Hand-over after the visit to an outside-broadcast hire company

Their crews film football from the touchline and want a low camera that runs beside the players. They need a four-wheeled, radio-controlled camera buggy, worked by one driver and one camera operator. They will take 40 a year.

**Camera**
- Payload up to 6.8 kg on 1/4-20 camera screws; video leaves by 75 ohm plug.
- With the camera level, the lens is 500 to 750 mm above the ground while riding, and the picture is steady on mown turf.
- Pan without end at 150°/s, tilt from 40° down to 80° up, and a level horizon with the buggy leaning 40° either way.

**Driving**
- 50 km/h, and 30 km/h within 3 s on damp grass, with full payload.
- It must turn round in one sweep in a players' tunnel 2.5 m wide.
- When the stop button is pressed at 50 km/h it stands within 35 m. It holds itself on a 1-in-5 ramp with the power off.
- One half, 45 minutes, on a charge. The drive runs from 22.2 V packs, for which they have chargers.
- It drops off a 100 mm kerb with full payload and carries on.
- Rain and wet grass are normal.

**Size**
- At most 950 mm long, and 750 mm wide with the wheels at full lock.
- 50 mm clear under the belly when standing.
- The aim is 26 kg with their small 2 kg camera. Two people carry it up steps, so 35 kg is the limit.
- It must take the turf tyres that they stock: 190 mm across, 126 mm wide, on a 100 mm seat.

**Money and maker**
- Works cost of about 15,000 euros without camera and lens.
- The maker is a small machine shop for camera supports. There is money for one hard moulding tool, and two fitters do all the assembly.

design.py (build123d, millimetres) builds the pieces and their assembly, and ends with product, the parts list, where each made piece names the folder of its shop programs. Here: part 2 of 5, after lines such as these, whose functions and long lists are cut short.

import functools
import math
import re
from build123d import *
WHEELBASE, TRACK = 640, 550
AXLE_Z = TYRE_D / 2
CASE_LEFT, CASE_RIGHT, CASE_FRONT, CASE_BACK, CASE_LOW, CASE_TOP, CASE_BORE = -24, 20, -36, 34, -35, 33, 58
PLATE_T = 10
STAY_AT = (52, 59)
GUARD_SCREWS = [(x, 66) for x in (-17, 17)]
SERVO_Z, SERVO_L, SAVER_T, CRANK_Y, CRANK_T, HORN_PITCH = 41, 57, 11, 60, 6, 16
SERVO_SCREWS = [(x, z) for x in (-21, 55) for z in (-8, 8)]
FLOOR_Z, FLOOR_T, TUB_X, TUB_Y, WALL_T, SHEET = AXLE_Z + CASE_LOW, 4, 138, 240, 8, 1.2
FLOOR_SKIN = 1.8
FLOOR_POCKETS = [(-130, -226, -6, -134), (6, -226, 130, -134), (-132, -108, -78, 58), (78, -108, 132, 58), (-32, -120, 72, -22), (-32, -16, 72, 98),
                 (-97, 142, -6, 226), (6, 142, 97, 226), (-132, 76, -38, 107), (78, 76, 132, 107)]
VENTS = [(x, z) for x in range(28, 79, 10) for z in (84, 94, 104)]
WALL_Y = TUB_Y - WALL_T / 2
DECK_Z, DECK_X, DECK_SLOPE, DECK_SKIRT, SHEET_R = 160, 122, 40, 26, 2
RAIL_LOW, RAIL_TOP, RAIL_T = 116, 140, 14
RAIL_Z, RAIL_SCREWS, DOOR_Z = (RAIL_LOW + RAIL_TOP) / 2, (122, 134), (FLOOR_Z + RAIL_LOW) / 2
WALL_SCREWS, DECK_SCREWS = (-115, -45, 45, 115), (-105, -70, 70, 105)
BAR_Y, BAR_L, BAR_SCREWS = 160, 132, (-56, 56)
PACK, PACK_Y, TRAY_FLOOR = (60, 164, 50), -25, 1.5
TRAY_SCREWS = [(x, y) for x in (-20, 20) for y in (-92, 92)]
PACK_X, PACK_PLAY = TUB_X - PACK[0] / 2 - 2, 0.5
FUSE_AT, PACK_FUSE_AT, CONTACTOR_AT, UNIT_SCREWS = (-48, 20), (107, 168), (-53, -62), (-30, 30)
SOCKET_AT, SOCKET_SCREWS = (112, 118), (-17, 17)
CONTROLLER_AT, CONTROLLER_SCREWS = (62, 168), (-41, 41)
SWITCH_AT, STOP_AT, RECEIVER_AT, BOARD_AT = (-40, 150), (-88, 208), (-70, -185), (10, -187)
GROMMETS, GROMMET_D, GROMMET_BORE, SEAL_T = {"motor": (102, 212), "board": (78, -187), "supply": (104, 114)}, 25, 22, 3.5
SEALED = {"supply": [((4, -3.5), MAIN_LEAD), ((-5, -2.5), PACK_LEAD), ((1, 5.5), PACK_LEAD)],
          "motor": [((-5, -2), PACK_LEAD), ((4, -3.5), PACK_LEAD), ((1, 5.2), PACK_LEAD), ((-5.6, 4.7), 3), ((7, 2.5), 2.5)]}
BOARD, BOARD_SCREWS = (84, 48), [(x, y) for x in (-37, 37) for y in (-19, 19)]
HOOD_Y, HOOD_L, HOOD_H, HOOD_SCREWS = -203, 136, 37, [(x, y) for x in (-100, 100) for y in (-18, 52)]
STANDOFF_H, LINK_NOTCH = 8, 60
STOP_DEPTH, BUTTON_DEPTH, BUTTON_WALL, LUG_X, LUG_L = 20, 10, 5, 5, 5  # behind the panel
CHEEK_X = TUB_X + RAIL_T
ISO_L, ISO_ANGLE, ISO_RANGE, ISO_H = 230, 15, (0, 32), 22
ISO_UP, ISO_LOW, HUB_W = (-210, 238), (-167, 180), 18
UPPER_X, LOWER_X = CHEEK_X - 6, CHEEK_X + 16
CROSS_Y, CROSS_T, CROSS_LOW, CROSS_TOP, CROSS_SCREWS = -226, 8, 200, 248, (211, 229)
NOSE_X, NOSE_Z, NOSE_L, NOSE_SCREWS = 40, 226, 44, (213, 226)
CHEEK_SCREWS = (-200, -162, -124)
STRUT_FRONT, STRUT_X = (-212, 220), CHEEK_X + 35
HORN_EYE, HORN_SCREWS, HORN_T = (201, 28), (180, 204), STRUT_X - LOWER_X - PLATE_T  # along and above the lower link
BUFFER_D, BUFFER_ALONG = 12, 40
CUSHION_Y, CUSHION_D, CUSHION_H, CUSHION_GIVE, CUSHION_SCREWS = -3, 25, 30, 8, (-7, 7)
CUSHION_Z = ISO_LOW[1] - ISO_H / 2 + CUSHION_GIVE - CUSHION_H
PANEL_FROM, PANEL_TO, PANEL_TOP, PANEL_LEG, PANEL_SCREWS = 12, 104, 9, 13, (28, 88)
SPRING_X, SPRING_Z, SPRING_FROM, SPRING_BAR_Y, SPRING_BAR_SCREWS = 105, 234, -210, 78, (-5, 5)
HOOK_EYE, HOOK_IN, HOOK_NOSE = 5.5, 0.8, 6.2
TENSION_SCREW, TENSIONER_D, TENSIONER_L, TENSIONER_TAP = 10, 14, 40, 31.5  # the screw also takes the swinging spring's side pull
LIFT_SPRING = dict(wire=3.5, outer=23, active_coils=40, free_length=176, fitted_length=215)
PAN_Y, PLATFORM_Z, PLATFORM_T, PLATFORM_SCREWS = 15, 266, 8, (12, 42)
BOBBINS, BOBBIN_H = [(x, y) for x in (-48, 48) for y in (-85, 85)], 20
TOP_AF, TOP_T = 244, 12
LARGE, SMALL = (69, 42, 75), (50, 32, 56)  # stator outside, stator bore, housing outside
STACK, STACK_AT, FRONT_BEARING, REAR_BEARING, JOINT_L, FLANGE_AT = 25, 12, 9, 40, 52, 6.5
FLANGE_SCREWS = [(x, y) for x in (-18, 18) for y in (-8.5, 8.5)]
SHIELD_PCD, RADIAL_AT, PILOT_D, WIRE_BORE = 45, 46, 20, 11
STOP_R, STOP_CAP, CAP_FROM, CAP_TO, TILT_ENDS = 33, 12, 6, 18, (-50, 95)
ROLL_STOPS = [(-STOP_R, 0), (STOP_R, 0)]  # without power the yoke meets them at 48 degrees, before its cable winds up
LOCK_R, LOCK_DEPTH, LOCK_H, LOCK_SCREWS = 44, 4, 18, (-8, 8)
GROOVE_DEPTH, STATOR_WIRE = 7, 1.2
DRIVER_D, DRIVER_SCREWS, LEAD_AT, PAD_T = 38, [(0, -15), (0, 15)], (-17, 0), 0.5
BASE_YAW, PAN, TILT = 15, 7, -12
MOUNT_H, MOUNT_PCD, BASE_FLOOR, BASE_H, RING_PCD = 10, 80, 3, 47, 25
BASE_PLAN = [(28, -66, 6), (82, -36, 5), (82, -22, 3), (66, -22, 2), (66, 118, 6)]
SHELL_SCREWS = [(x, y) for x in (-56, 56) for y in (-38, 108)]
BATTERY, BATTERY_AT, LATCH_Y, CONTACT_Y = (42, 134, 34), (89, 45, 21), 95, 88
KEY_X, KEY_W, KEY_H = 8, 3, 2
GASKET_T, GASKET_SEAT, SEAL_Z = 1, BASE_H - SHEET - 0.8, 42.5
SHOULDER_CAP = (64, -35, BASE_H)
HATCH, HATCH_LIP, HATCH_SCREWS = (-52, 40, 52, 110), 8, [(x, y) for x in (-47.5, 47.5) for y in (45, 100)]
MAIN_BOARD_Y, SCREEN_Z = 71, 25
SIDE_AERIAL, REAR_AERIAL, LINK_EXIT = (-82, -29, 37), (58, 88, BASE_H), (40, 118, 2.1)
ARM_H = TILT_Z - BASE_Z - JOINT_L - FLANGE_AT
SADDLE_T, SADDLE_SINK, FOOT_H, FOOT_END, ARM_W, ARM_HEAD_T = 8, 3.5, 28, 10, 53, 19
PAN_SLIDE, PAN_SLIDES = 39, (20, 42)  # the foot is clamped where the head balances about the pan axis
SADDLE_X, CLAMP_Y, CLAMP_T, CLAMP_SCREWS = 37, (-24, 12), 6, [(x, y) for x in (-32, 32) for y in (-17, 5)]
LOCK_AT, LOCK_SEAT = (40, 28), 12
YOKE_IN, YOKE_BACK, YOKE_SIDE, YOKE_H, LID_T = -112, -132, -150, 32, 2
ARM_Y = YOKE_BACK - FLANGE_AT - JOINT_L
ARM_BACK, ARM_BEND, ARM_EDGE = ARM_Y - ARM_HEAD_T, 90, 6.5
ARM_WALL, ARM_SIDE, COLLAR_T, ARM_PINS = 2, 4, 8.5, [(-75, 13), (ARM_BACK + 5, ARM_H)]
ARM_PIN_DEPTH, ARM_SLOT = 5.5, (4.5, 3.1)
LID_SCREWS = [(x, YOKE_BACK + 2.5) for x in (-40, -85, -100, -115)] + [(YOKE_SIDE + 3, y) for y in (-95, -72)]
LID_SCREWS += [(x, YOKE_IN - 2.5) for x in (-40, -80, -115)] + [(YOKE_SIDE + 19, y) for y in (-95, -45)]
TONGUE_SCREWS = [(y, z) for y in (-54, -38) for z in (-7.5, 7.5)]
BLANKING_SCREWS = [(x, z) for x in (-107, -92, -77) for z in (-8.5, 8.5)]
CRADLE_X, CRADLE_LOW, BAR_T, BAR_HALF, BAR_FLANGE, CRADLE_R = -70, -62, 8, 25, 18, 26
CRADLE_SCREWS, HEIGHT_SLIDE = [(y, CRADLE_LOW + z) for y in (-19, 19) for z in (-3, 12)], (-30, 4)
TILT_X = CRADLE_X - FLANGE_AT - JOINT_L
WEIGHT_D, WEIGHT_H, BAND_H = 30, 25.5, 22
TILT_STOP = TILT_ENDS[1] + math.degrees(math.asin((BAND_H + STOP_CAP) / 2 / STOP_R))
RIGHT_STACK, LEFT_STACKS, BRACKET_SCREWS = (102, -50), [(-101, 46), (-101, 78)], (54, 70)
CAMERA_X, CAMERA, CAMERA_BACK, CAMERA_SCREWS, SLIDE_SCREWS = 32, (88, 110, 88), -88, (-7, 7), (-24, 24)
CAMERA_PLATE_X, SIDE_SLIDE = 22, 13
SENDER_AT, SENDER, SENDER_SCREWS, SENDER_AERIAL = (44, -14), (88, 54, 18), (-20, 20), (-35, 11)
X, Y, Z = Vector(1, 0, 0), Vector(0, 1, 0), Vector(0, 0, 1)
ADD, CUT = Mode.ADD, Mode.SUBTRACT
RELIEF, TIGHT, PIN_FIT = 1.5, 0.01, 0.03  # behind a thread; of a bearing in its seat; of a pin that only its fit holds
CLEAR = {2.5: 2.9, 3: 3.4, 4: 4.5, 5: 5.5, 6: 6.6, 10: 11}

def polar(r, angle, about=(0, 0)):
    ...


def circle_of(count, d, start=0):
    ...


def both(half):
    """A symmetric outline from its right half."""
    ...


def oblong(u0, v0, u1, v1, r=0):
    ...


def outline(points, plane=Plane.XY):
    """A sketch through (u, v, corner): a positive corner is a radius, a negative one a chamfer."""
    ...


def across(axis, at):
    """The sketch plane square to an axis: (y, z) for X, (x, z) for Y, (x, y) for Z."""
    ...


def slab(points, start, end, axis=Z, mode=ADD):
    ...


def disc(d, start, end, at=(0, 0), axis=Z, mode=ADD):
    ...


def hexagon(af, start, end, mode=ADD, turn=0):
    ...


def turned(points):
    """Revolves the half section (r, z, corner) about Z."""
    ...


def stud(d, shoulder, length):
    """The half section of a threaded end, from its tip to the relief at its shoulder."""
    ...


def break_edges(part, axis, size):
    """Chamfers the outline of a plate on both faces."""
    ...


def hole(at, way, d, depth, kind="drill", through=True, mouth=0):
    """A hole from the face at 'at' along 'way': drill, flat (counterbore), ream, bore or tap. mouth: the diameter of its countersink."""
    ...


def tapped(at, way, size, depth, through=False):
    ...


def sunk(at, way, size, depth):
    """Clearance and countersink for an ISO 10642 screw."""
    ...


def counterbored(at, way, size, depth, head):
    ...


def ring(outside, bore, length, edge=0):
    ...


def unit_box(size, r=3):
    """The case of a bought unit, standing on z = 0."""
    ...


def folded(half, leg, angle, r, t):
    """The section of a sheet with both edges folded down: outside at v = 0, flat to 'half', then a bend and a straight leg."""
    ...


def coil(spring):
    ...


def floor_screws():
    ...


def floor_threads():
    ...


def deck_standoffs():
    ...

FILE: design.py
def make_chassis_plate():
    end = [(27, WHEELBASE / 2 - CASE_FRONT - 0.5, 3), (27, TUB_Y + 38, 12), (62, TUB_Y, 12), (TUB_X + SHEET, TUB_Y, 3)]
    with BuildPart() as part:
        slab(both([*[(x, -y, r) for x, y, r in end], *end[::-1]]), 0, FLOOR_T)
        for x0, y0, x1, y1 in FLOOR_POCKETS:
            slab(oblong(x0, y0, x1, y1, 10), FLOOR_SKIN, FLOOR_T, mode=CUT)
            disc(5, 0, FLOOR_T, ((x0 + x1) / 2, y1 - 10), mode=CUT)  # drain
        for x, y in floor_screws():
            sunk((x, y, 0), Z, 4, FLOOR_T)
        for x, y in floor_threads() + [(x, side * (WHEELBASE / 2 - y)) for x, y in GUARD_SCREWS for side in (1, -1)]:
            tapped((x, y, 0), Z, 4, FLOOR_T, True)
    return part.part


def make_bulkhead():
    top, half, servo = DECK_Z - SHEET, WALL_T / 2, AXLE_Z + SERVO_Z
    with BuildPart() as part:
        slab(both([(5.3, AXLE_Z + 5.5, 5.1), (5.3, FLOOR_Z), (TUB_X, FLOOR_Z), (TUB_X, RAIL_TOP + 4), (DECK_X - 1, top)]), -half, half, Y)
        slab(oblong(-16.5, servo - 14.5, 50.5, servo + 14.5, 4), -half, half, Y, CUT)
        for side in (1, -1):
            pocket = [(side * x, z, 6) for x, z in ((11, 73), (125, 73), (125, 145), (61, 145), (61, 117), (11, 117))]
            slab(pocket, 2 - half, half, Y, CUT)
            hole((side * STAY_AT[0], half, AXLE_Z + STAY_AT[1]), -Y, CLEAR[4], WALL_T)
            for z in (*RAIL_SCREWS, DOOR_Z):
                tapped((side * TUB_X, 0, z), -side * X, 4, 8)
        for x, z in both(VENTS):  # cooling air enters at the front and leaves behind the motor
            hole((x, 2 - half, z), -Y, 6, 2)
        for x, z in SERVO_SCREWS:
            tapped((x, half, servo + z), -Y, 3, WALL_T, True)
        for x in WALL_SCREWS:
            tapped((x, 0, FLOOR_Z), Z, 4, 7.5)
        for x in DECK_SCREWS:
            tapped((x, 0, top), -Z, 4, 8)
    return part.part


def make_left_rail():
    half = (RAIL_TOP - RAIL_LOW) / 2
    with BuildPart() as part:
        slab(oblong(-TUB_Y, -half, TUB_Y, half), 0, RAIL_T, X)
        for y0, y1 in ((-110, CUSHION_Y - 14), (CUSHION_Y + 14, 96)):
            slab(oblong(y0, 3 - half, y1, half - 3, 6), 2, RAIL_T, X, CUT)
        for y0, y1 in ((-229, -207), (-193, -169), (-155, -131), (111, 209)):
            slab(oblong(y0, 3 - half, y1, half - 3, 6), 0, RAIL_T - 2.5, X, CUT)
        for y in CUSHION_SCREWS:
            tapped((RAIL_T, CUSHION_Y + y, 0), -X, 5, RAIL_T, True)
        for y, z in both([(WALL_Y, z) for z in RAIL_SCREWS]):
            hole((RAIL_T, y, z - RAIL_Z), -X, CLEAR[4], RAIL_T)
        for y in CHEEK_SCREWS:
            tapped((RAIL_T, y, 0), -X, 6, RAIL_T, True)
        for y in BAR_SCREWS:
            tapped((RAIL_T, BAR_Y + y, 0), -X, 5, RAIL_T, True)
    return part.part


def make_right_rail():
    with BuildPart() as part:
        mirror(make_left_rail(), Plane.YZ)
    return part.part


def make_accessory_bar():
    with BuildPart() as part:
        slab(oblong(-BAR_L / 2, -9, BAR_L / 2, 9, 3), 0, 14, X)
        break_edges(part, X, 1)
        slab(oblong(-46, -6, 46, 6, 5.5), 0, 5, X, CUT)
        for y in BAR_SCREWS:
            counterbored((14, y, 0), -X, 5, 14, 6)
        for y in range(-36, 37, 18):
            tapped((14, y, 0), -X, 6, 9, True)
    return part.part


def make_side_door():
    with BuildPart() as part:
        slab(oblong(-TUB_Y, 0.3, TUB_Y, RAIL_LOW - FLOOR_Z - 0.3, 2), 0, SHEET)
        for x, z in both([(WALL_Y, DOOR_Z)]):
            disc(CLEAR[4], 0, SHEET, (x, z - FLOOR_Z), mode=CUT)
    return part.part


def deck_holes():
    return [*[(p, CLEAR[4]) for x in DECK_SCREWS for p in ((x, WALL_Y), (x, -WALL_Y))], *[(p, STANDOFF_D) for p in deck_standoffs()],
            *[(p, GROMMET_D) for p in GROMMETS.values()], (SWITCH_AT, 22.3), (STOP_AT, 16.2)]


def make_deck():
    with BuildPart() as part:
        slab(folded(DECK_X, DECK_SKIRT, DECK_SLOPE, SHEET_R, SHEET), -TUB_Y, TUB_Y, Y)
        for at, d in deck_holes():
            disc(d, -SHEET, 0, at, mode=CUT)
    return part.part


def make_hood():
    """Covers the chassis board and the receiver, and roofs the front steering."""
    seat = STANDOFF_H - SHEET
    with BuildPart() as part:
        for wall, mode in ((0, ADD), (2, CUT)):
            rows = ((0.2 - wall, 0), (HOOD_H - 12, 0), (HOOD_H - wall, 9))
            loft([outline(oblong(-DECK_X + wall + step, -HOOD_L / 2 + wall + step, DECK_X - wall - step, HOOD_L / 2 - wall - step, 9 - wall), Plane.XY.offset(z))
                  for z, step in rows], ruled=True, mode=mode)
        slab(oblong(-DECK_X + 9, -25.5, DECK_X - 9, -24), 0.2, HOOD_H - 1)  # splash wall
        slab(oblong(LINK_NOTCH - 2.3, -3, LINK_NOTCH + 2.3, 4.8, 2), HOOD_L / 2 - 3, HOOD_L / 2, Y, CUT)  # for the gimbal link
        for x, y in HOOD_SCREWS:
            disc(10, seat, HOOD_H - 1, (x, y))
            counterbored((x, y, HOOD_H), -Z, 3, HOOD_H - seat, HOOD_H - seat - 3)
    return part.part


def make_pack_tray():
    """Open toward the side door, through which the pack slides out"""
    x, y, z = PACK[0] / 2, PACK[1] / 2 + PACK_PLAY, TRAY_FLOOR + PACK[2] + PACK_PLAY
    with BuildPart() as part:
        slab(oblong(-x - 2, -y - 2, x, y + 2), 0, z + 2)
        slab(oblong(-x, -y - 16, x, y + 16, 4), 0, 4)
        slab(oblong(-x, -y, x, y), TRAY_FLOOR, z, mode=CUT)
        for at in (-52, 0, 52):
            slab(oblong(-20, at - 20, 20, at + 20, 6), z, z + 2, mode=CUT)
            slab(oblong(at - 20, 10, at + 20, 42, 6), -x - 3, -x, X, CUT)
        for end in (y - 1, -y - 3):  # the pack's leads, on either side of the vehicle
            slab(oblong(-10, 4, x + 1, 24), end, end + 4, Y, CUT)
        for at in TRAY_SCREWS:
            disc(CLEAR[4], 0, 4, at, mode=CUT)
    return part.part


def make_drive_pack():
    with BuildPart() as part:
        unit_box(PACK)
    return part.part


def make_door_pad():
    """Foam of 3, squeezed to 2 between door and pack"""
    with BuildPart() as part:
        unit_box((120, 36, 3), 4)
    return part.part


def footed(size, screws):
    """A bought unit with two screw lugs along Y."""
    unit_box(size)
    slab(oblong(-7, screws[0] - 5, 7, screws[1] + 5, 4), 0, 4)
    for y in screws:
        disc(CLEAR[4], 0, 4, (0, y), mode=CUT)


def make_pack_socket():
    with BuildPart() as part:
        footed((20, 24, 14), SOCKET_SCREWS)
        slab(plug_face(0.1), 0, 10, X, CUT)
    return part.part


def plug_face(play):
    """XT90: two cut corners key it."""
    return [(-9 - play, 3 - play), (9 + play, 3 - play, -2.5), (9 + play, 11 + play, -2.5), (-9 - play, 11 + play)]


def make_pack_plug():
    with BuildPart() as part:
        slab(plug_face(0), 0, 10, X)
        slab(plug_face(1.5), 10, 24, X)
    return part.part


def make_fuse_holder():
    with BuildPart() as part:
        footed((26, 48, 24), UNIT_SCREWS)
    return part.part


def make_pack_fuse():
    with BuildPart() as part:
        footed((18, 44, 16), UNIT_SCREWS)
    return part.part


def make_contactor():
    with BuildPart() as part:
        footed((40, 46, 44), UNIT_SCREWS)
    return part.part


def make_speed_controller():
    seat = STANDOFF_H - SHEET
    with BuildPart() as part:
        unit_box((70, 58, 34))
        for x in range(-28, 29, 7):
            slab(oblong(x - 2, -30, x + 2, 30), 26, 34, mode=CUT)
        slab(oblong(CONTROLLER_SCREWS[0] - 5, -8, CONTROLLER_SCREWS[1] + 5, 8, 4), seat, seat + 3)
        for x in CONTROLLER_SCREWS:
            disc(CLEAR[3], seat, seat + 3, (x, 0), mode=CUT)
    return part.part


def make_receiver():
    with BuildPart() as part:
        unit_box((36, 18, 11), 2)
    return part.part


def make_main_switch():
    with BuildPart() as part:
        turned([(0, -32), (11, -32), (11, 0), (18, 0), (18, 6, 2), (8, 6), (8, 16), (0, 16)])
        slab(oblong(-20, 16, 20, 28, 4), -3, 3, Y)
    return part.part


def solder_lugs(z):
    """The two terminals behind a panel button"""
    with Locations((LUG_X, 0, z), (-LUG_X, 0, z)):
        Box(0.8, 2.8, LUG_L, align=(Align.CENTER, Align.CENTER, Align.MAX))


def make_stop_button():
    with BuildPart() as part:
        turned([(0, -STOP_DEPTH), (8, -STOP_DEPTH), (8, 0), (11, 0), (11, 8), (7, 8), (7, 14), (15, 14), (15, 24, 6), (0, 24)])
        solder_lugs(-STOP_DEPTH)
    return part.part


def panel_nut(d):
    with BuildPart() as part:
        hexagon(d + 3, 0, 4)
        disc(d, 0, 4, mode=CUT)
    return part.part


def make_grommet():
    bore, r = GROMMET_BORE / 2, GROMMET_D / 2
    with BuildPart() as part:
        turned([(bore, -SHEET - 1.5), (r + 1.5, -SHEET - 1.5, 0.7), (r + 1.5, -SHEET), (r, -SHEET), (r, 0), (r + 1.5, 0), (r + 1.5, 1.5, 0.7), (bore, 1.5)])
    return part.part


def cable_seal(grommet):
    """Fills a grommet round its cables, against rain"""
    with BuildPart() as part:
        disc(GROMMET_BORE + 0.2, 0, SEAL_T)
        for at, d in SEALED[grommet]:
            disc(d, 0, SEAL_T, at, mode=CUT)
    return part.part


def make_supply_seal():
    return cable_seal("supply")


def make_motor_seal():
    return cable_seal("motor")


def oblong_board():
    with BuildPart() as part:
        unit_box((*BOARD, 1.6), 0)
        for at in BOARD_SCREWS:
            disc(3.2, 0, 1.6, at, mode=CUT)
    return part.part


def make_chassis_board():
    return oblong_board()


# Isolator

def link_end(pivot):
    return polar(ISO_L, ISO_ANGLE, pivot)


def buffers():
    """Where the lower link meets a rubber buffer at each end of its swing."""
    return [polar((ISO_H + BUFFER_D) / 2, angle + side, polar(BUFFER_ALONG, angle, ISO_LOW)) for angle, side in zip(ISO_RANGE, (-90, 90))]


def make_front_cheek():
    half = PLATE_T / 2
    with BuildPart() as part:
        slab([(CROSS_Y, 252, 6), (-196, 252, 12), (-188, 222, 10), (-135, 223, 8), (-112, 148, 20), (-112, RAIL_LOW + 2, 5),
              (-213, RAIL_LOW + 2, 5), (-213, 160, 12), (CROSS_Y, 188, 10)], -half, half, X)
        break_edges(part, X, 1)
        slab([(-205, 140, 5), (-169, 140, 5), (-191, 207, 5), (-217, 198, 5)], -half, half, X, CUT)
        pocket = ((-164, 140), (-134, 140), (-138, 170), (-128, 178), (-135, 205), (-152, 206), (-156, 217), (-186, 216), (-179, 194), (-156, 190))
        slab([(*p, 4.2) for p in pocket], -half, half - 3, X, CUT)
        for at, size in ((ISO_UP, 6), (ISO_LOW, 6), (STRUT_FRONT, 6), *[(at, 5) for at in buffers()]):
            tapped((half, *at), -X, size, PLATE_T, True)
        for y in CHEEK_SCREWS:
            hole((half, y, RAIL_Z), -X, CLEAR[6], PLATE_T)
        for z in CROSS_SCREWS:
            tapped((0, CROSS_Y, z), Y, 5, 9.5)
    return part.part


def rear_cheek_screws():
    return [*[(y, PLATFORM_Z + PLATFORM_T / 2) for y in PLATFORM_SCREWS], *[(SPRING_BAR_Y, SPRING_Z + z) for z in SPRING_BAR_SCREWS]]


def make_rear_cheek():
    half = PLATE_T / 2
    with BuildPart() as part:
        slab([(-2, 312, 12), (26, 312, 12), (32, 280, 6), (56, 280, 8), (86, 250, 8), (86, 222, 6), (42, 224, 12), (8, 244, 10), (-2, 262, 10)], -half, half, X)
        break_edges(part, X, 1)
        slab([(16, 249, 4.5), (74, 249, 4.5), (60, 263, 4.5), (8, 263, 4.5)], -half, half, X, CUT)
        for pivot in (ISO_UP, ISO_LOW):
            tapped((half, *link_end(pivot)), -X, 6, PLATE_T, True)
        for at in rear_cheek_screws():
            hole((half, *at), -X, CLEAR[4], PLATE_T)
    return part.part


def make_isolator_link():
    """A hub at each end spreads its two bearings, which take the head's sway."""
    half, side, hub = PLATE_T / 2, ISO_H / 2, HUB_W - PLATE_T / 2
    with BuildPart() as part:
        with BuildSketch(Plane.XY.offset(-half)), Locations((ISO_L / 2, 0)):
            SlotCenterToCenter(ISO_L, ISO_H)
        extrude(amount=PLATE_T)
        chamfer(part.faces().sort_by(Axis.Z)[0].edges(), 1)
        for face in (1, -1):
            for x0, x1 in (PANEL_SCREWS, (PANEL_SCREWS[1], HORN_SCREWS[0])):
                slab(oblong(x0 + 8, 4 - side, x1 - 8, side - 4, 6), *sorted((face * 2, face * half)), mode=CUT)
        for x in (0, ISO_L):
            disc(ISO_H - 0.6, half, hub, (x, 0))
            for z in (-half, hub - 1):
                disc(18.4, z, z + 1, (x, 0), mode=CUT)
            hole((x, 0, hub - 1), -Z, 16 - TIGHT, HUB_W - 2, "bore")  # seat of two F688
        for x in PANEL_SCREWS + HORN_SCREWS:
            tapped((x, 0, half), -Z, 4, PLATE_T, True)
    return part.part


def make_pivot_spacer():
    return ring(10.4, 8.1, HUB_W - 10, 0.2)


def make_strut_horn():
    """Carries the damper's eye on the lower link, where the platform's travel strokes it 26."""
    (u, v), (front, rear) = HORN_EYE, HORN_SCREWS
    with BuildPart() as part:
        slab([(front - 12, -8, 5), (rear + 8, -8, 5), (u + 7, v + 7, 6), (u - 7, v + 7, 6)], 0, HORN_T)
        break_edges(part, Z, 0.5)
        tapped((u, v, HORN_T), -Z, 4, HORN_T, True)
        for x in HORN_SCREWS:
            sunk((x, 0, HORN_T), -Z, 4, HORN_T)
    return part.part


def make_cushion_bracket():
    """On the side rail, under the far end of the lower link"""
    top, reach = CUSHION_Z - RAIL_Z, LOWER_X - CHEEK_X
    with BuildPart() as part:
        slab([(0, -11), (7, -11, 1), (7, top - 9, 4.2), (reach + 12, top - 9, 3), (reach + 12, top, 1), (0, top)], -13, 13, Y)
        tapped((reach, 0, top), -Z, 6, 9, True)
        for y in CUSHION_SCREWS:
            hole((0, y, 0), X, CLEAR[5], 7)
    return part.part


def make_cushion():
    """Takes the blow of a hard landing before the link reaches its buffer"""
    with BuildPart() as part:
        turned([*shank(6, 0, -9), (CUSHION_D / 2, 0), (CUSHION_D / 2, CUSHION_H, 3), (0, CUSHION_H)])
    return part.part


def make_cross_member():
    end = CHEEK_X + PLATE_T
    with BuildPart() as part:
        slab(both([(112, CROSS_LOW + 5, 6), (122, CROSS_LOW, 6), (end, CROSS_LOW, 3), (end, CROSS_TOP, 3)]), -CROSS_T, 0, Y)
        break_edges(part, Y, 1)
        for side in (1, -1):
            for x0, x1 in ((2, NOSE_X - 8), (NOSE_X + 8, SPRING_X - 8), (SPRING_X + 8, CHEEK_X - 4)):
                slab(oblong(side * x0, CROSS_LOW + 11, side * x1, CROSS_TOP - 6, 6), -5, 0, Y, CUT)
            tapped((side * NOSE_X, 0, NOSE_Z), -Y, 6, CROSS_T, True)
            tapped((side * SPRING_X, 0, SPRING_Z), -Y, 5, CROSS_T, True)  # spring anchor
            for z in CROSS_SCREWS:
                hole((side * (end - PLATE_T / 2), 0, z), -Y, CLEAR[5], CROSS_T)
    return part.part


def make_nose_bracket():
    with BuildPart() as part:
        slab(both([(50, 0), (50, -6, 2), (28, -6, 6), (9, -26, 10), (9, -NOSE_L, 3)]), -20, 19)
        slab(both([(23, -5, 5.2), (4, -25, 5.2)]), -20, 19, mode=CUT)
        for side in (1, -1):
            hole((side * NOSE_X, 0, 0), -Y, CLEAR[6], 6)
        for z in NOSE_SCREWS:
            tapped((0, -NOSE_L, z - NOSE_Z), Y, 5, 10)
    return part.part


def make_sloping_panel():
    """Ties the two upper links together."""
    outside = UPPER_X - PLATE_T / 2
    with BuildPart() as part:
        slab(folded(outside - SHEET_R - SHEET, PANEL_LEG, 90, SHEET_R, SHEET), PANEL_FROM, PANEL_TO, Y)
        for y in PANEL_SCREWS:
            disc(CLEAR[4], -outside, outside, (y, -PANEL_TOP), X, CUT)
    return part.part


def make_platform():
    y0, y1 = PLATFORM_SCREWS[0] - PAN_Y - 8, PLATFORM_SCREWS[1] - PAN_Y + 8
    with BuildPart() as part:
        slab(both([(62, -102, 14), (82, y0, 12), (CHEEK_X, y0), (CHEEK_X, y1), (82, y1, 12), (62, 102, 14)]), 0, PLATFORM_T)
        break_edges(part, Z, 0.5)
        slab(both([(24, -88, 10), (62, -24, 14), (62, 34, 14), (24, 88, 10)]), 0, PLATFORM_T, mode=CUT)
        for x, y in BOBBINS:
            hole((x, y, PLATFORM_T), -Z, CLEAR[6], PLATFORM_T)
        for side in (1, -1):
            slab(oblong(side * 76, y0 + 9, side * (CHEEK_X - 18), y1 - 9, 6), 2, PLATFORM_T, mode=CUT)
            for y in PLATFORM_SCREWS:
                tapped((side * CHEEK_X, y - PAN_Y, PLATFORM_T / 2), -side * X, 4, 11.5)
    return part.part


def make_spring_bar():
    with BuildPart() as part:
        slab(oblong(-CHEEK_X, -10, CHEEK_X, 10), -6, 6, Y)
        break_edges(part, Y, 1)
        slab(oblong(14 - SPRING_X, -7, SPRING_X - 14, 7, 6), -3, 6, Y, CUT)
        for side in (1, -1):
            hole((side * SPRING_X, 6, 0), -Y, CLEAR[TENSION_SCREW], 12)
            for z in SPRING_BAR_SCREWS:
                tapped((side * CHEEK_X, 0, z), -side * X, 4, 11.5)
    return part.part


def make_spring_anchor():
    eye = SPRING_FROM - CROSS_Y + HOOK_IN
    with BuildPart() as part:
        turned([*stud(5, 0, -7.5), (5, 0), (5, eye + HOOK_NOSE, -1), (0, eye + HOOK_NOSE)])
        hole((5, 0, eye), -X, HOOK_EYE, 10)  # the spring's hook
    return part.part


def make_spring_tensioner():
    """A long screw through the spring bar draws it back, by up to 18, to set the platform's height for the load."""
    with BuildPart() as part:
        turned([(0, -HOOK_IN - HOOK_NOSE), (5, -HOOK_IN - HOOK_NOSE, -1), (5, 3), (TENSIONER_D / 2, 5), (TENSIONER_D / 2, TENSIONER_L, -0.5), (0, TENSIONER_L)])
        hole((5, 0, -HOOK_IN), -X, HOOK_EYE, 10)  # the spring's hook
        tapped((0, 0, TENSIONER_L), -Z, TENSION_SCREW, TENSIONER_TAP)
    return part.part


def make_lift_spring():
    return coil(LIFT_SPRING)

def make_strut_post():
    length = STRUT_X - CHEEK_X - PLATE_T - 5
    with BuildPart() as part:
        turned([*stud(6, 0, -9.5), (6, 0), (6, length, -1), (0, length)])
        tapped((0, 0, length), -Z, 4, 9.5)
        hole((6, 0, 4), -X, 3, 12)  # for a tommy bar
    return part.part


def strut_eye():
    disc(17, -4.9, 4.9, axis=X)
    disc(5, -5, 5, axis=X, mode=CUT)


def make_strut_body():
    with BuildPart() as part:
        turned([(0, 6), (4, 6), (4, 14), (7.5, 14, 2), (7.5, 140), (12, 140, 3), (12, 170, 3), (3.03, 170), (3.03, 90), (0, 90)])
        strut_eye()
    return part.part


def make_strut_rod():
    with BuildPart() as part:
        turned([(0, 6), (4.5, 6), (4.5, 22), (3, 22), (3, 125), (0, 125)])
        strut_eye()
    return part.part


def make_bobbin():
    with BuildPart() as part:
        turned([(0, 0), (15, 0), (15, 2), (13.5, BOBBIN_H / 2, 20), (15, BOBBIN_H - 2), (15, BOBBIN_H), (0, BOBBIN_H)])
        hole((0, 0, 0), Z, 6, 7.5)
        hole((0, 0, BOBBIN_H), -Z, 6, 7.5)
    return part.part


def make_top_plate():
    with BuildPart() as part:
        slab([(*p, 6) for p in circle_of(8, TOP_AF / math.cos(math.pi / 8), 22.5)], -TOP_T, 0)
        break_edges(part, Z, 1)
        slab(oblong(-22, -36, 22, 48, 10), -TOP_T, 0, mode=CUT)  # slip ring and its leads
        for side in (1, -1):  # pockets underneath
            slab([(side * x, y, 7) for x, y in ((37, -67), (62, -70), (72, -93), (117, -48), (117, 48), (72, 93), (62, 70), (37, 67))], -TOP_T, -2, mode=CUT)
            slab(oblong(-31, side * 54, 31, side * 116, 7), -TOP_T, 0, mode=CUT)
        for x, y in BOBBINS:
            counterbored((x, y, 0), -Z, 6, TOP_T, 4)
        for x, y in circle_of(4, MOUNT_PCD, 45):
            hole((x, y, -TOP_T), Z, CLEAR[5], TOP_T)
    return part.part


# Gimbal joints: a frameless motor on a hollow shaft, with encoder and driver. +z is the output

def motor_housing(size, stops):
    """Both sizes have the same front rim, for the stop posts and the lock."""
    stator, _, outside = size
    seat, rim = (37 - TIGHT) / 2, LARGE[2] / 2  # seat of a 6805
    flange = [(outside / 2, -8), (rim, -8, -0.5)] if outside / 2 < rim else []
    with BuildPart() as part:
        turned([(17, 0), (17, -2), (seat, -2), (seat, -FRONT_BEARING, -0.4), (stator / 2 - 1.5, -FRONT_BEARING), (stator / 2 - 1.5, -STACK_AT),
                (stator / 2 + 0.02, -STACK_AT), (stator / 2 + 0.02, -JOINT_L + 0.2, -0.5), (outside / 2, -JOINT_L + 0.2, -0.5), *flange, (rim, 0, -1)])
        for x, y in circle_of(3, outside):
            hole((x, y, -RADIAL_AT), Vector(-x, -y).normalized(), CLEAR[3], (outside - stator) / 2 + 0.2, mouth=6.72)
        for x, y in stops:
            tapped((x, y, 0), -Z, 5, 8, bool(flange))
        hole((0, -rim, -LOCK_DEPTH), Y, 4.2, 5, through=False)
    return part.part


def make_large_housing():
    return motor_housing(LARGE, ROLL_STOPS)


def make_small_housing():
    return motor_housing(SMALL, [polar(STOP_R, TILT_STOP)])


def make_stop_post():
    with BuildPart() as part:
        turned([*stud(5, 0, -7), (4.5, 0), (4.5, CAP_FROM, -0.3), (3, CAP_FROM), (3, CAP_TO - 3, -0.5), (0, CAP_TO - 3)])
        hole((4.5, 0, CAP_FROM / 2), -X, 2.5, 9)  # for a tommy bar
    return part.part


def make_stop_cap():
    with BuildPart() as part:
        turned([(2.9, CAP_FROM), (STOP_CAP / 2, CAP_FROM), (STOP_CAP / 2, CAP_TO, 1.5), (0, CAP_TO), (0, CAP_TO - 3), (2.9, CAP_TO - 3)])
    return part.part


def lock_screws():
    """Across and out from a joint's axis."""
    return [(u, -LOCK_R - LOCK_SEAT / 2) for u in LOCK_SCREWS]


def make_lock_block():
    """Holds the plunger that locks roll or tilt for carrying."""
    with BuildPart() as part:
        slab(oblong(-12, -LOCK_R - LOCK_SEAT, 12, -LOCK_R, 2), 0, LOCK_H)
        tapped((0, -LOCK_R - LOCK_SEAT, FLANGE_AT + LOCK_DEPTH), Y, 8, LOCK_SEAT, True)
        for x, y in lock_screws():
            counterbored((x, y, LOCK_H), -Z, 3, LOCK_H, 3)
    return part.part


def end_shield(size):
    r, seat = size[0] / 2, (24 - TIGHT) / 2  # of a 6802
    with BuildPart() as part:
        turned([(10.75, -JOINT_L), (r, -JOINT_L, -0.3), (r, -REAR_BEARING, -0.6), (seat, -REAR_BEARING, -0.3), (seat, -REAR_BEARING - 5), (10.75, -REAR_BEARING - 5)])
        for x, y in circle_of(6, SHIELD_PCD, 30):
            tapped((x, y, -JOINT_L), Z, 3, JOINT_L - REAR_BEARING, True)
        for x, y in DRIVER_SCREWS:
            tapped((x, y, -JOINT_L), Z, 2.5, 5.5)
        for x, y in circle_of(3, 2 * r):
            tapped((x, y, -RADIAL_AT), Vector(-x, -y).normalized(), 3, 6)
        slab(oblong(-size[1] / 2 - 7, -3.3, LEAD_AT[0] + 3.3, 3.3, 3.2), -REAR_BEARING - GROOVE_DEPTH, -REAR_BEARING, mode=CUT)  # keeps the stator's wires off the rotor
        hole((*LEAD_AT, -JOINT_L), Z, 4.5, JOINT_L - REAR_BEARING - GROOVE_DEPTH)
    return part.part


def make_large_shield():
    return end_shield(LARGE)


def make_small_shield():
    return end_shield(SMALL)


def make_joint_shaft():
    end, r = -REAR_BEARING - 9, WIRE_BORE / 2
    with BuildPart() as part:
        turned([(r, end, -0.3), (7.5, end, -0.6), (7.5, -REAR_BEARING), (8.9, -REAR_BEARING), (8.9, 1 - REAR_BEARING), (12.5, 1 - REAR_BEARING, -0.5), (12.5, -2),
                (14.3, -2), (14.3, 0.5), (26, 0.5, -0.3), (26, FLANGE_AT, -0.5), (PILOT_D / 2 - 0.02, FLANGE_AT), (PILOT_D / 2 - 0.02, FLANGE_AT + 2, -0.5), (r, FLANGE_AT + 2, -1)])
        for x, y in FLANGE_SCREWS:
            tapped((x, y, FLANGE_AT), -Z, 4, FLANGE_AT - 0.5, True)
    return part.part


def make_shaft_nut():
    with BuildPart() as part:
        turned([(7.5, -4), (10, -4, -0.3), (10, -0.6), (8.9, -0.6), (8.9, 0), (7.5, 0)])
        slab(oblong(-11, -1.7, 11, 1.7), -4, -3, mode=CUT)  # for a pegged tube spanner
    return part.part


def make_cable_bush():
    """Slit, to go over the laid wires. It keeps them off the shaft's edge and leaves them loose, so that they twist over their whole length."""
    with BuildPart() as part:
        add(ring(WIRE_BORE, 6, 5, 0.5))
        slab(oblong(0, -0.1, WIRE_BORE, 0.1), 0, 5, mode=CUT)
    return part.part


def make_stator(size):
    r, bore, low = size[0] / 2, size[1] / 2, -STACK_AT - STACK
    with BuildPart() as part:
        turned([(bore, low), (bore + 1, low), (bore + 1, low - 2.4, 1.5), (r - 2.5, low - 2.4, 1.5), (r - 2.5, low), (r, low), (r, -STACK_AT),
                (r - 2.5, -STACK_AT), (r - 2.5, 2.4 - STACK_AT, 1.5), (bore + 1, 2.4 - STACK_AT, 1.5), (bore + 1, -STACK_AT), (bore, -STACK_AT)])
    return part.part


def make_rotor(size):
    r, low = size[1] / 2 - 0.5, -STACK_AT - STACK
    with BuildPart() as part:
        turned([(12.52, low), (r, low), (r, -STACK_AT), (14.3, -STACK_AT), (14.3, -FRONT_BEARING), (12.52, -FRONT_BEARING)])
    return part.part


def driver_plate(bore, thickness):
    with BuildPart() as part:
        disc(DRIVER_D, 0, thickness)
        disc(bore, 0, thickness, mode=CUT)
        slab(oblong(-DRIVER_D, -2.5, LEAD_AT[0] + 2, 2.5, 1), 0, thickness, mode=CUT)
        for at in DRIVER_SCREWS:
            disc(2.7, 0, thickness, at, mode=CUT)
    return part.part


def make_driver_board():
    return driver_plate(WIRE_BORE, 1.6)


def make_thermal_pad():
    return driver_plate(22, PAD_T)


# Gimbal base, from the top of its floor

def make_gimbal_mount():
    with BuildPart() as part:
        turned([(6, 0), (48, 0, -1), (48, MOUNT_H, -0.5), (DRIVER_D / 2 + 0.5, MOUNT_H), (DRIVER_D / 2 + 0.5, 4), (6, 4)])
        for x, y in circle_of(6, SHIELD_PCD):
            counterbored((x, y, 0), Z, 3, MOUNT_H, 3.2)
        for x, y in circle_of(4, MOUNT_PCD, 45 - BASE_YAW):
            tapped((x, y, 0), Z, 5, MOUNT_H, True)
        for x, y in circle_of(3, RING_PCD, 30):
            tapped((x, y, 0), Z, 3, 4, True)
        slab(both([(4.5, 15, 4.2), (4.5, 28, 2), (10, 32, 4.2), (10, 46, 4.2)]), 0, MOUNT_H, mode=CUT)  # for the pan driver's wires and the slip ring's plug
        for angle in (180, 270, 360):
            slab([(*polar(r, angle + step - BASE_YAW), 4.2) for r, step in ((28, 0), (31, -29), (45, -32), (45, -11), (45, 11), (45, 32), (31, 29))], 0, MOUNT_H, mode=CUT)
    return part.part


def make_base_floor():
    with BuildPart() as part:
        slab(both(BASE_PLAN), -BASE_FLOOR, 0)
        disc(DRIVER_D + 1, -BASE_FLOOR, 0, mode=CUT)
        slab(both([(6, 10), (6, 28, 1), (10, 30, 1), (10, 46, 4)]), -BASE_FLOOR, 0, mode=CUT)  # leads of the pan driver and the slip ring
        for at in SHELL_SCREWS:
            disc(CLEAR[3], -BASE_FLOOR, 0, at, mode=CUT)
        for x, y in circle_of(6, SHIELD_PCD):
            hole((x, y, 0), -Z, CLEAR[3], BASE_FLOOR)
        for x, y in BOARD_SCREWS:
            disc(STANDOFF_D, -BASE_FLOOR, 0, (x, MAIN_BOARD_Y + y), mode=CUT)
    return part.part


def button_place():
    """On the left facet of the base."""
    a, b = (Vector(-x, y, SCREEN_Z) for x, y, _ in BASE_PLAN[:2])
    return a + (b - a) * 0.36, Z.cross(b - a).normalized()


def make_base_shell():
    x, y, z = BATTERY_AT
    w, end, h = BATTERY[0] / 2 + 0.25, y + BATTERY[1] / 2, BATTERY[2] / 2 + 0.25
    front = BASE_PLAN[0][1]
    with BuildPart() as part:
        slab(both(BASE_PLAN), 0, BASE_H)
        fillet(part.faces().sort_by(Axis.Z)[-1].edges(), 1.8)
        turned([(0, BASE_H - 1), (56, BASE_H - 1), (56, BASE_H), (53, JOINT_L, 1), (0, JOINT_L)])
        for side in (1, -1):  # a battery slides through each sleeve from behind
            slab(oblong(side * 64, z - h - 3, side * (x + w + 6), z + h + 3, 4), 70, end + 4, Y)
            slab(oblong(side * (x - w + 0.25), z - h, side * (x + w), z + h, 3), 69, end + 5, Y, CUT)
            slab(oblong(side * x + KEY_X - KEY_W / 2, z - h - 1, side * x + KEY_X + KEY_W / 2, z - BATTERY[2] / 2 + KEY_H), 70, end + 4, Y)  # keys the battery
            hole((side * (x + w + 6), LATCH_Y, z), -side * X, 5, 6)
            hole((side * (x - w + 1), CONTACT_Y, z), -side * X, 12.4, 8)
        slab(both([(27, front + 6, 4), (76, -33, 2), (76, -25, 1), (63, -25), (63, 115, 3)]), 0, BASE_H - 3, mode=CUT)
        disc(LARGE[2] + 8, SEAL_Z - 3.5, BASE_H - 2)
        disc(LARGE[2] + 0.6, 0, JOINT_L, mode=CUT)
        disc(LARGE[2] + 3.1, SEAL_Z - 1.4, SEAL_Z + 1.4, mode=CUT)  # O-ring round the pan motor
        for x, y, z in both([SHOULDER_CAP]):
            disc(11, z - 8, z - 2, (x, y))
            hole((x, y, z), -Z, 6, 6)
        slab(oblong(-25.2, SCREEN_Z - 18.2, 25.2, SCREEN_Z + 18.2, 2), front, front + 3, Y, CUT)
        slab(oblong(-18, SCREEN_Z - 10, 18, SCREEN_Z + 10, 2), front, front + 7, Y, CUT)
        at, way = button_place()
        hole(at, -way, 16.3, 8)
        hole(at - way * BUTTON_WALL, -way, 22.4, 3)  # seat of its nut
        hole(SIDE_AERIAL, X, 6.4, 7)
        hole(REAR_AERIAL, -Z, 6.4, 4)
        hole(flip(at, -1), -flip(way, -1), 24, 1)
        slab(oblong(LINK_EXIT[0] - 2.1, -3, LINK_EXIT[0] + 2.1, 2 * LINK_EXIT[2], 2), LINK_EXIT[1] - 4, LINK_EXIT[1], Y, CUT)  # closes over the link cable
        hole((*LOCK_AT, JOINT_L), -Z, 4.4, 5)  # transport lock
        extrude(hatch_plan(-2.5), -5)
        for at in HATCH_SCREWS:
            disc(8, BASE_H - 11, BASE_H - 2, at)
            hole((*at, BASE_H), -Z, 4, 9.5)
        extrude(hatch_plan(-0.8), GASKET_SEAT - BASE_H, mode=CUT)
        extrude(hatch_plan(HATCH_LIP), -11, mode=CUT)
        for at in SHELL_SCREWS:
            disc(9, 0, BASE_H - 2, at)
            hole((*at, 0), Z, 4, 7)
    return part.part


def make_gimbal_battery():
    w, length, h = (size / 2 for size in BATTERY)
    with BuildPart() as part:
        slab(oblong(-w, -h, w, h, 4), -length, length, Y)
        chamfer(part.faces().sort_by(Axis.Y)[0].edges(), 2)
        slab(oblong(-12, -length + 10, 12, 12, 3), h - 1, h, mode=CUT)
        slab(oblong(KEY_X - KEY_W / 2 - 0.4, -h, KEY_X + KEY_W / 2 + 0.4, KEY_H + 0.4 - h), -length, length, Y, CUT)  # keyway
        for side in (1, -1):  # the gauge button, and the hole that the latch screw enters
            hole((side * w, -30, 2), -side * X, 6, 0.6)
            hole((side * w, LATCH_Y - BATTERY_AT[1], 0), -side * X, 4.4, 3)
    return part.part


def make_battery_contact():
    """Two sprung pins that the battery's pads slide onto"""
    with BuildPart() as part:
        turned([(0, -2), (7.5, -2), (7.5, 0), (6, 0), (6, 4.2), (0, 4.2)])
        for x in (-3, 3):
            disc(2.5, 4.2, 5, (x, 0))
    return part.part


def hatch_plan(inset):
    x0, y0, x1, y1 = HATCH
    with BuildSketch(Plane.XY.offset(BASE_H)) as plan:
        add(outline(oblong(x0 + inset, y0 + inset / 2, x1 - inset, y1 - inset, 4)))
        Circle(57 + inset / 4, mode=CUT)
    return plan.sketch


def make_base_hatch():
    """The gimbal board and its plugs are reached under it"""
    with BuildPart() as part:
        extrude(hatch_plan(0), -SHEET)
        for at in HATCH_SCREWS:
            disc(CLEAR[3], BASE_H - SHEET, BASE_H, at, mode=CUT)
    return part.part


def make_hatch_gasket():
    """Squeezed by a fifth"""
    with BuildPart() as part:
        extrude(hatch_plan(0), GASKET_T)
        extrude(hatch_plan(HATCH_LIP), GASKET_T, mode=CUT)
        for at in HATCH_SCREWS:
            disc(CLEAR[3], BASE_H, BASE_H + GASKET_T, at, mode=CUT)
    return part.part


def make_shoulder_cap():
    with BuildPart() as part:
        turned([(0, -5), (3, -5, -0.5), (3, 0), (8, 0), (8, 2.5, 2), (0, 2.5)])
    return part.part


def make_screen():
    with BuildPart() as part:
        unit_box((50, 36, 3.5), 2)
    return part.part


def make_power_button():
    with BuildPart() as part:
        turned([(0, -BUTTON_DEPTH), (8, -BUTTON_DEPTH), (8, 0), (13, 0), (12, 2), (9, 2), (8, 1), (0, 1)])
        solder_lugs(-BUTTON_DEPTH)
    return part.part


def make_aerial(length):
    with BuildPart() as part:
        turned([(0, -8), (3.15, -8), (3.15, 0), (4.5, 0), (4.5, 9), (3.2, 11), (2.6, length, 2), (0, length)])
    return part.part


def make_slip_ring():
    with BuildPart() as part:
        turned([(0, -26), (7.75, -26), (7.75, -2), (16, -2), (16, 0), (4.05, 0), (4.05, -20), (0, -20)])
        for at in circle_of(3, RING_PCD, 30):
            disc(CLEAR[3], -2, 0, at, mode=CUT)
    return part.part


def make_slip_rotor():
    with BuildPart() as part:
        turned([(0, -19.9), (4, -19.9), (4, MOUNT_H + BASE_FLOOR + 11, -0.5), (0, MOUNT_H + BASE_FLOOR + 11)])
    return part.part


def make_gimbal_board():
    return oblong_board()


# Pan arm, from the face of the pan flange

def flange_seat(face, way, depth, head, cable=WIRE_BORE):
    """Pilot, cable way and four counterbored screws for a joint shaft. face: where the flange lies, its z into the piece."""
    hole(face.origin, way, PILOT_D, 2.5, "bore", False)
    hole(face.origin, way, cable, depth)
    for at in FLANGE_SCREWS:
        counterbored(face.from_local_coords(at) + way * depth, -way, 4, depth, head)


def make_pan_saddle():
    """Its walls stop short of the foot's top, so that the clamp bears on the foot."""
    (x, y), top = LOCK_AT, SADDLE_T + FOOT_H - 0.5
    with BuildPart() as part:
        slab([(-SADDLE_X, CLAMP_Y[0], 4), (SADDLE_X, CLAMP_Y[0], 4), (SADDLE_X, y - 13, 6.5), (x + 9, y - 7, 6), (x + 9, y + 9, 8), (x - 7, y + 9, 6), (x - 18, 26, 8), (-SADDLE_X, 26, 6)], 0, top)
        slab(oblong(-50, CLAMP_Y[1], 50, 50), LOCK_SEAT, top, mode=CUT)
        slab(oblong(-ARM_W / 2 - 0.1, -40, ARM_W / 2 + 0.1, 50), SADDLE_T, top, mode=CUT)
        flange_seat(Plane.XY, Z, SADDLE_T, SADDLE_SINK)
        for at in CLAMP_SCREWS:
            tapped((*at, top), -Z, 4, 11)
        tapped((x, y, LOCK_SEAT), -Z, 8, LOCK_SEAT, True)
    return part.part


def make_foot_clamp():
    with BuildPart() as part:
        slab(oblong(-SADDLE_X, CLAMP_Y[0], SADDLE_X, CLAMP_Y[1], 4), 0, CLAMP_T)
        break_edges(part, Z, 0.5)
        slab(oblong(-24, CLAMP_Y[0] + 11, 24, CLAMP_Y[1] - 11, 6), 0, CLAMP_T, mode=CUT)
        for at in CLAMP_SCREWS:
            hole((*at, CLAMP_T), -Z, CLEAR[4], CLAMP_T)
    return part.part


def make_pan_lock():
    with BuildPart() as part:
        turned([(0, -17), (2, -17), (2, -11), (4, -11), (4, 0), (6, 0), (6, 4), (3, 4), (3, 7), (7, 9), (7, 16, 3), (0, 16)])
    return part.part


def arm_outline(wall, front, top):
    """From the side: the foot, the bend and the upright."""
    back, low, inner, high = ARM_BACK + wall, SADDLE_T + wall, ARM_Y - 1 - wall, SADDLE_T + FOOT_H - wall
    return [(front, low), (front, high), (inner, high, ARM_BEND + wall), (inner, top), (back, top), (back, low, ARM_BEND - wall)]


def arm_half(pins):
    """Two bonded halves make one hollow curve from the saddle to the roll motor."""
    step, face, middle, deep = ARM_H - SMALL[2] / 2 - 0.5, ARM_Y - COLLAR_T, SADDLE_T + FOOT_H / 2, ARM_W / 2 - ARM_SIDE
    web, entry = ARM_PINS[0][0], oblong(-PAN_SLIDES[1] - WIRE_BORE / 2, 0, WIRE_BORE / 2 - PAN_SLIDES[0], middle)
    with BuildPart() as part:
        slab(arm_outline(0, FOOT_END, ARM_H), 0, ARM_W / 2, X)
        fillet(part.faces().sort_by(Axis.X)[-1].edges().filter_by(lambda edge: edge.length > FOOT_H + 1), ARM_EDGE)
        slab([(face, step, 3.2), (ARM_Y, step), (ARM_Y, ARM_H + 1), (face, ARM_H + 1)], 0, ARM_W, X, CUT)
        disc(SMALL[2], ARM_BACK, face, (0, ARM_H), Y)
        slab(oblong(ARM_BACK - 1, 0, FOOT_END + 1, ARM_H + SMALL[2]), 0, ARM_W / 2, X, Mode.INTERSECT)
        slab([(y, z, *(r or [6.2])) for y, z, *r in arm_outline(ARM_WALL, web - 5, step - 4)], 0, deep, X, CUT)
        slab(oblong(web + 5, SADDLE_T + 3, FOOT_END - 4, SADDLE_T + FOOT_H - 3, 6.2), 0, deep, X, CUT)
        for way in (entry, oblong(web - 13, middle - 4, web + 13, middle + 6), oblong(face, step - 14, face + 6.5, step + 8, 3.1)):
            slab(way, 0, 6, X, CUT)  # the bus is drawn through with its plug on
        for x, z in circle_of(6, SHIELD_PCD, -60)[:3]:
            sunk((x, ARM_BACK, ARM_H + z), Y, 3, face - ARM_BACK)
        for y, z in pins:
            hole((0, y, z), X, 3, ARM_PIN_DEPTH, "ream", False)
    return part.part


def make_left_arm_half():
    return arm_half(ARM_PINS)


def make_right_arm_half():
    """The pin in the foot locates it. The pin in the head only clocks it, in a slot that points at the other."""
    foot, head = (Vector(pin) for pin in ARM_PINS)
    with BuildPart() as part:
        mirror(arm_half(ARM_PINS[:1]), Plane.YZ)
        with BuildSketch(Plane.YZ), Locations(head):
            SlotOverall(*ARM_SLOT, rotation=X.get_angle(head - foot))
        extrude(amount=-ARM_PIN_DEPTH, mode=CUT)
    return part.part


def make_roll_collar():
    """Houses the roll driver between the arm and the motor."""
    r, bore = SMALL[2] / 2, DRIVER_D / 2 + 0.5
    with BuildPart() as part:
        turned([(bore, 0), (r, 0, -2), (r, COLLAR_T), (bore, COLLAR_T)])
        for x, y in circle_of(6, SHIELD_PCD):
            hole((x, y, COLLAR_T), -Z, CLEAR[3], COLLAR_T)
        slab(oblong(-6, 0, 6, r + 1), 0, 5.5, mode=CUT)  # closes over the bus
    return part.part


# Roll yoke and cradle, from where the roll and tilt axes cross

def yoke_plan(start):
    inner = YOKE_SIDE + 22
    return [(start, YOKE_BACK, 3), (start, YOKE_IN, 3), (inner, YOKE_IN, 8), (inner, -30, 2), (YOKE_SIDE, -30, 2), (YOKE_SIDE, YOKE_BACK, 26)]


def make_roll_yoke():
    """A channel for the cables; its lid, screwed to both walls, makes it a box that is stiff in torsion."""
    top, inner = YOKE_H / 2 - LID_T, YOKE_SIDE + 22
    with BuildPart() as part:
        slab(yoke_plan(26), -YOKE_H / 2, top)
        chamfer(part.faces().sort_by(Axis.Z)[0].edges(), 1.5)
        slab([(-26, YOKE_BACK + 5, 4.5), (-26, YOKE_IN - 5, 4.5), (inner - 6, YOKE_IN - 5, 12), (inner - 6, -28), (YOKE_SIDE + 6, -28), (YOKE_SIDE + 6, YOKE_BACK + 5, 22)], -12, top, mode=CUT)
        flange_seat(Plane((0, YOKE_BACK, 0), X, Y), Y, YOKE_IN - YOKE_BACK, 5.5)
        hole((26, (YOKE_IN + YOKE_BACK) / 2, 0), -X, WIRE_BORE, 57)
        slab(oblong(-38.5, YOKE_BACK + 4.4, -26, YOKE_IN - 4.4, 4.2), -12, top, mode=CUT)
        for x, z in [*BLANKING_SCREWS, *[(x, z) for z, x in lock_screws()]]:
            tapped((x, YOKE_BACK, z), Y, 3, 5, True)
        for x, y in LID_SCREWS:
            tapped((x, y, top), -Z, 2.5, 7)
        for y, z in TONGUE_SCREWS:
            sunk((YOKE_SIDE, y, z), X, 4, 6)
    return part.part


def make_yoke_lid():
    with BuildPart() as part:
        slab(yoke_plan(26), 0, LID_T)
        for x, y in LID_SCREWS:
            hole((x, y, LID_T), -Z, CLEAR[2.5], LID_T)
    return part.part


def make_yoke_plug():
    with BuildPart() as part:
        turned([(0, -4), (WIRE_BORE / 2, -4, -0.5), (WIRE_BORE / 2, 0), (6.5, 0), (6.5, 1.5, 1), (0, 1.5)])
    return part.part


def make_tilt_bracket():
    """Closes the tilt motor and plugs into the yoke."""
    outside = YOKE_SIDE + 6
    with BuildPart() as part:
        with BuildSketch(across(X, outside)) as plan:
            Circle(SMALL[2] / 2)
            with Locations((-36, 0)):
                RectangleRounded(50, 23.8, 2)
            fillet([v for v in plan.vertices() if -28 < v.X < -20], 3.2)
        extrude(amount=9.9)
        disc(SMALL[2], outside, TILT_X, axis=X)
        disc(DRIVER_D + 1, outside + 2.5, TILT_X, axis=X, mode=CUT)
        slab(oblong(-64, -3.5, -10, 3.5), outside + 2.5, TILT_X, X, CUT)
        for y, z in circle_of(6, SHIELD_PCD, 30):
            sunk((outside, y, z), X, 3, TILT_X - outside)
        for y, z in TONGUE_SCREWS:
            tapped((outside, y, z), X, 4, 9.9, True)
    return part.part


def make_cradle_plate():
    """Its front arm and its rear lug meet the tilt stop. The camera bar slides down its leg for a taller camera."""
    inside, foot = CRADLE_X + PLATE_T, CRADLE_LOW - BAR_T + HEIGHT_SLIDE[0] - 2
    lug = polar(STOP_R, TILT_STOP - TILT_ENDS[0])[1] - STOP_CAP / 2
    with BuildPart() as part:
        with BuildSketch(across(X, CRADLE_X)) as plan:
            add(outline([(-CRADLE_R, foot, 6), (CRADLE_R, foot, 6), (CRADLE_R, -BAND_H / 2, 8), (80, -BAND_H / 2, 4), (80, BAND_H / 2, 4), (0, BAND_H / 2), (0, lug),
                         (-40, lug, 2), (-40, lug - 8, 4), (-CRADLE_R, -CRADLE_R, 8)]))
            Circle(CRADLE_R)
            fillet([v for v in plan.vertices() if math.isclose(math.hypot(v.X, v.Y), CRADLE_R)], 5.2)
        extrude(amount=PLATE_T)
        break_edges(part, X, 0.5)
        for window in (oblong(-15, -42, 15, -26, 6), oblong(-11, foot + 6, 11, -58, 6)):
            slab(window, CRADLE_X, inside, X, CUT)
        for (y, low), (_, high) in zip(CRADLE_SCREWS[::2], CRADLE_SCREWS[1::2]):
            slab(oblong(y - 2.75, low + HEIGHT_SLIDE[0] - 2.75, y + 2.75, high + HEIGHT_SLIDE[1] + 2.75, 2.6), CRADLE_X, inside, X, CUT)
        slab(oblong(-4, -32, 4, 4, 3.5), CRADLE_X + 3.5, inside, X, CUT)  # lead to the camera
        flange_seat(Plane((CRADLE_X, 0, 0), Y, X), X, PLATE_T, 5.5)
        for y, z in lock_screws():
            tapped((CRADLE_X, y, z), X, 3, PLATE_T, True)
        for y in BRACKET_SCREWS:
            sunk((inside, y, 0), -X, 4, PLATE_T)
    return part.part


def make_camera_bar():
    (x, y), root = RIGHT_STACK, CRADLE_X + PLATE_T
    with BuildPart() as part:
        slab([(root, -BAR_HALF, 1), (x - 15, -BAR_HALF, 7), (x - 15, y - 15, 13), (x + 15, y - 15, 13), (x + 15, -12, 14), (60, BAR_HALF, 14), (root, BAR_HALF, 1)], -BAR_T, BAR_FLANGE)
        slab(oblong(root + PLATE_T, y - 20, x + 20, BAR_HALF + 5), 0, BAR_FLANGE, mode=CUT)
        chamfer(part.faces().sort_by(Axis.Z)[0].edges(), 0.5)
        for step in SLIDE_SCREWS:  # the camera slides here until it balances in tilt
            slab(oblong(CAMERA_PLATE_X + step - 3.3, -14, CAMERA_PLATE_X + step + 3.3, 14, 3.2), -BAR_T, 0, mode=CUT)
        slab(oblong(CAMERA_PLATE_X - SIDE_SLIDE - 3, -17, CAMERA_PLATE_X + SIDE_SLIDE + 3, 17, 4), -BAR_T, 0, mode=CUT)  # a key reaches the camera screws
        for at, z in CRADLE_SCREWS:
            tapped((root, at, z - CRADLE_LOW), X, 5, PLATE_T, z > CRADLE_LOW)
        hole((x, y, 0), -Z, CLEAR[6], BAR_T)
    return part.part


def make_camera_plate():
    height = -CRADLE_LOW - CAMERA[2] / 2
    with BuildPart() as part:
        unit_box((62, 36, height), 5)
        break_edges(part, Z, 0.5)
        for y in CAMERA_SCREWS:  # 1/4-20 camera screws, which slide sideways until the roll axis balances
            for r, top in ((5.5, 10), (3.4, height)):
                slab(oblong(-SIDE_SLIDE - r, y - r, SIDE_SLIDE + r, y + r, r - 0.2), 0, top, mode=CUT)
        for x in SLIDE_SCREWS:
            tapped((x, 0, 0), Z, 6, 10)
    return part.part


def make_weight_bracket():
    (x, y0), (_, y1) = LEFT_STACKS
    r = WEIGHT_D / 2
    with BuildPart() as part:
        slab([(x - r, y0 - r, 14), (x + r, y0 - r, 8), (x + r, y0, 4), (CRADLE_X, y0), (CRADLE_X, y1), (x + r, y1, 4), (x + r, y1 + r, 8), (x - r, y1 + r, 14)], -BAND_H / 2, BAND_H / 2)
        slab(oblong(x - 11, y0 + 7, x + 17, y1 - 7, 5.5), -BAND_H / 2, BAND_H / 2, mode=CUT)
        for at in LEFT_STACKS:
            tapped((*at, BAND_H / 2), -Z, 6, BAND_H, True)
        for y in BRACKET_SCREWS:
            tapped((CRADLE_X, y, 0), -X, 4, 7.5)
    return part.part


def make_weight_hub():
    with BuildPart() as part:
        turned([(0, -BAND_H / 2), (14, -BAND_H / 2, -0.5), (14, BAND_H / 2, -0.5), (0, BAND_H / 2)])
        tapped((0, 0, BAND_H / 2), -Z, 6, BAND_H, True)
        tapped((14, 0, -5), -X, 4, 6.5)
    return part.part


def make_trim_weight():
    r = WEIGHT_D / 2
    with BuildPart() as part:
        turned([(3.3, 0), (r, 0, -0.6), (r, WEIGHT_H, -0.6), (5.5, WEIGHT_H), (5.5, WEIGHT_H - 6), (3.3, WEIGHT_H - 6)])
    return part.part


def make_counterweight():
    """In brass, on the side away from the tilt motor, which it balances about the roll axis."""
    return make_trim_weight()


def make_tether_eye():
    with BuildPart() as part:
        turned([(0, -5), (2, -5), (2, 0), (4, 0), (2.5, 18), (0, 18)])
        with Locations(Plane.XZ * Pos(0, 26)):
            Torus(8, 2)
    return part.part


def make_sender_plate():
    (x, y), (u, v) = RIGHT_STACK, SENDER_AT
    with BuildPart() as part:
        slab([(x + 9, y - 9, 8), (x + 9, y + 9, 6), (u + 34, v + 16, 6), (u - 32, v + 16, 5), (u - 32, v - 20, 5), (u + 20, v - 20, 8), (x - 14, y - 9, 6)], 0, 3)
        disc(CLEAR[6], 0, 3, RIGHT_STACK, mode=CUT)
        for step in SENDER_SCREWS:
            sunk((u + step, v, 0), Z, 3, 3)
    return part.part


def make_video_sender():
    w, d, h = SENDER
    with BuildPart() as part:
        unit_box(SENDER, 4)
        slab(oblong(-w / 2 + 2, -d / 2 + 3, w / 2 - 8, d / 2 - 3, 3), h, h + 8)
        for y in range(-18, 19, 6):
            slab(oblong(-w / 2, y - 1.5, w / 2, y + 1.5), h + 3, h + 8, mode=CUT)
        disc(10, w / 2, w / 2 + 12, (12, h / 2 + 2), X)  # 75 ohm BNC
        disc(7, -w / 2 - 5, -w / 2, (0, h / 2), X)
        disc(6, -d / 2, 5 - d / 2, SENDER_AERIAL, Y, CUT)
        for x in SENDER_SCREWS:
            tapped((x, 0, 0), Z, 3, 6)
    return part.part


def make_sender_aerial():
    """Folded along the sender's back."""
    with BuildPart() as part:
        turned([(0, -4.5), (3, -4.5, -0.4), (3, 0), (5, 0), (5, 12, -1), (0, 12)])
        disc(8, 0, 26, (0, 6), X)
        disc(6, 26, 50, (0, 6), X)
    return part.part


def make_camera():
    w, length, h = CAMERA
    with BuildPart() as part:
        slab(oblong(-w / 2, -h / 2, w / 2, h / 2, 10), CAMERA_BACK, CAMERA_BACK + length, Y)
        chamfer(part.faces().sort_by(Axis.Y)[0].edges(), 5)
        for y in CAMERA_SCREWS:
            hole((0, y, -h / 2), Z, 6.35, 7)
    return part.part
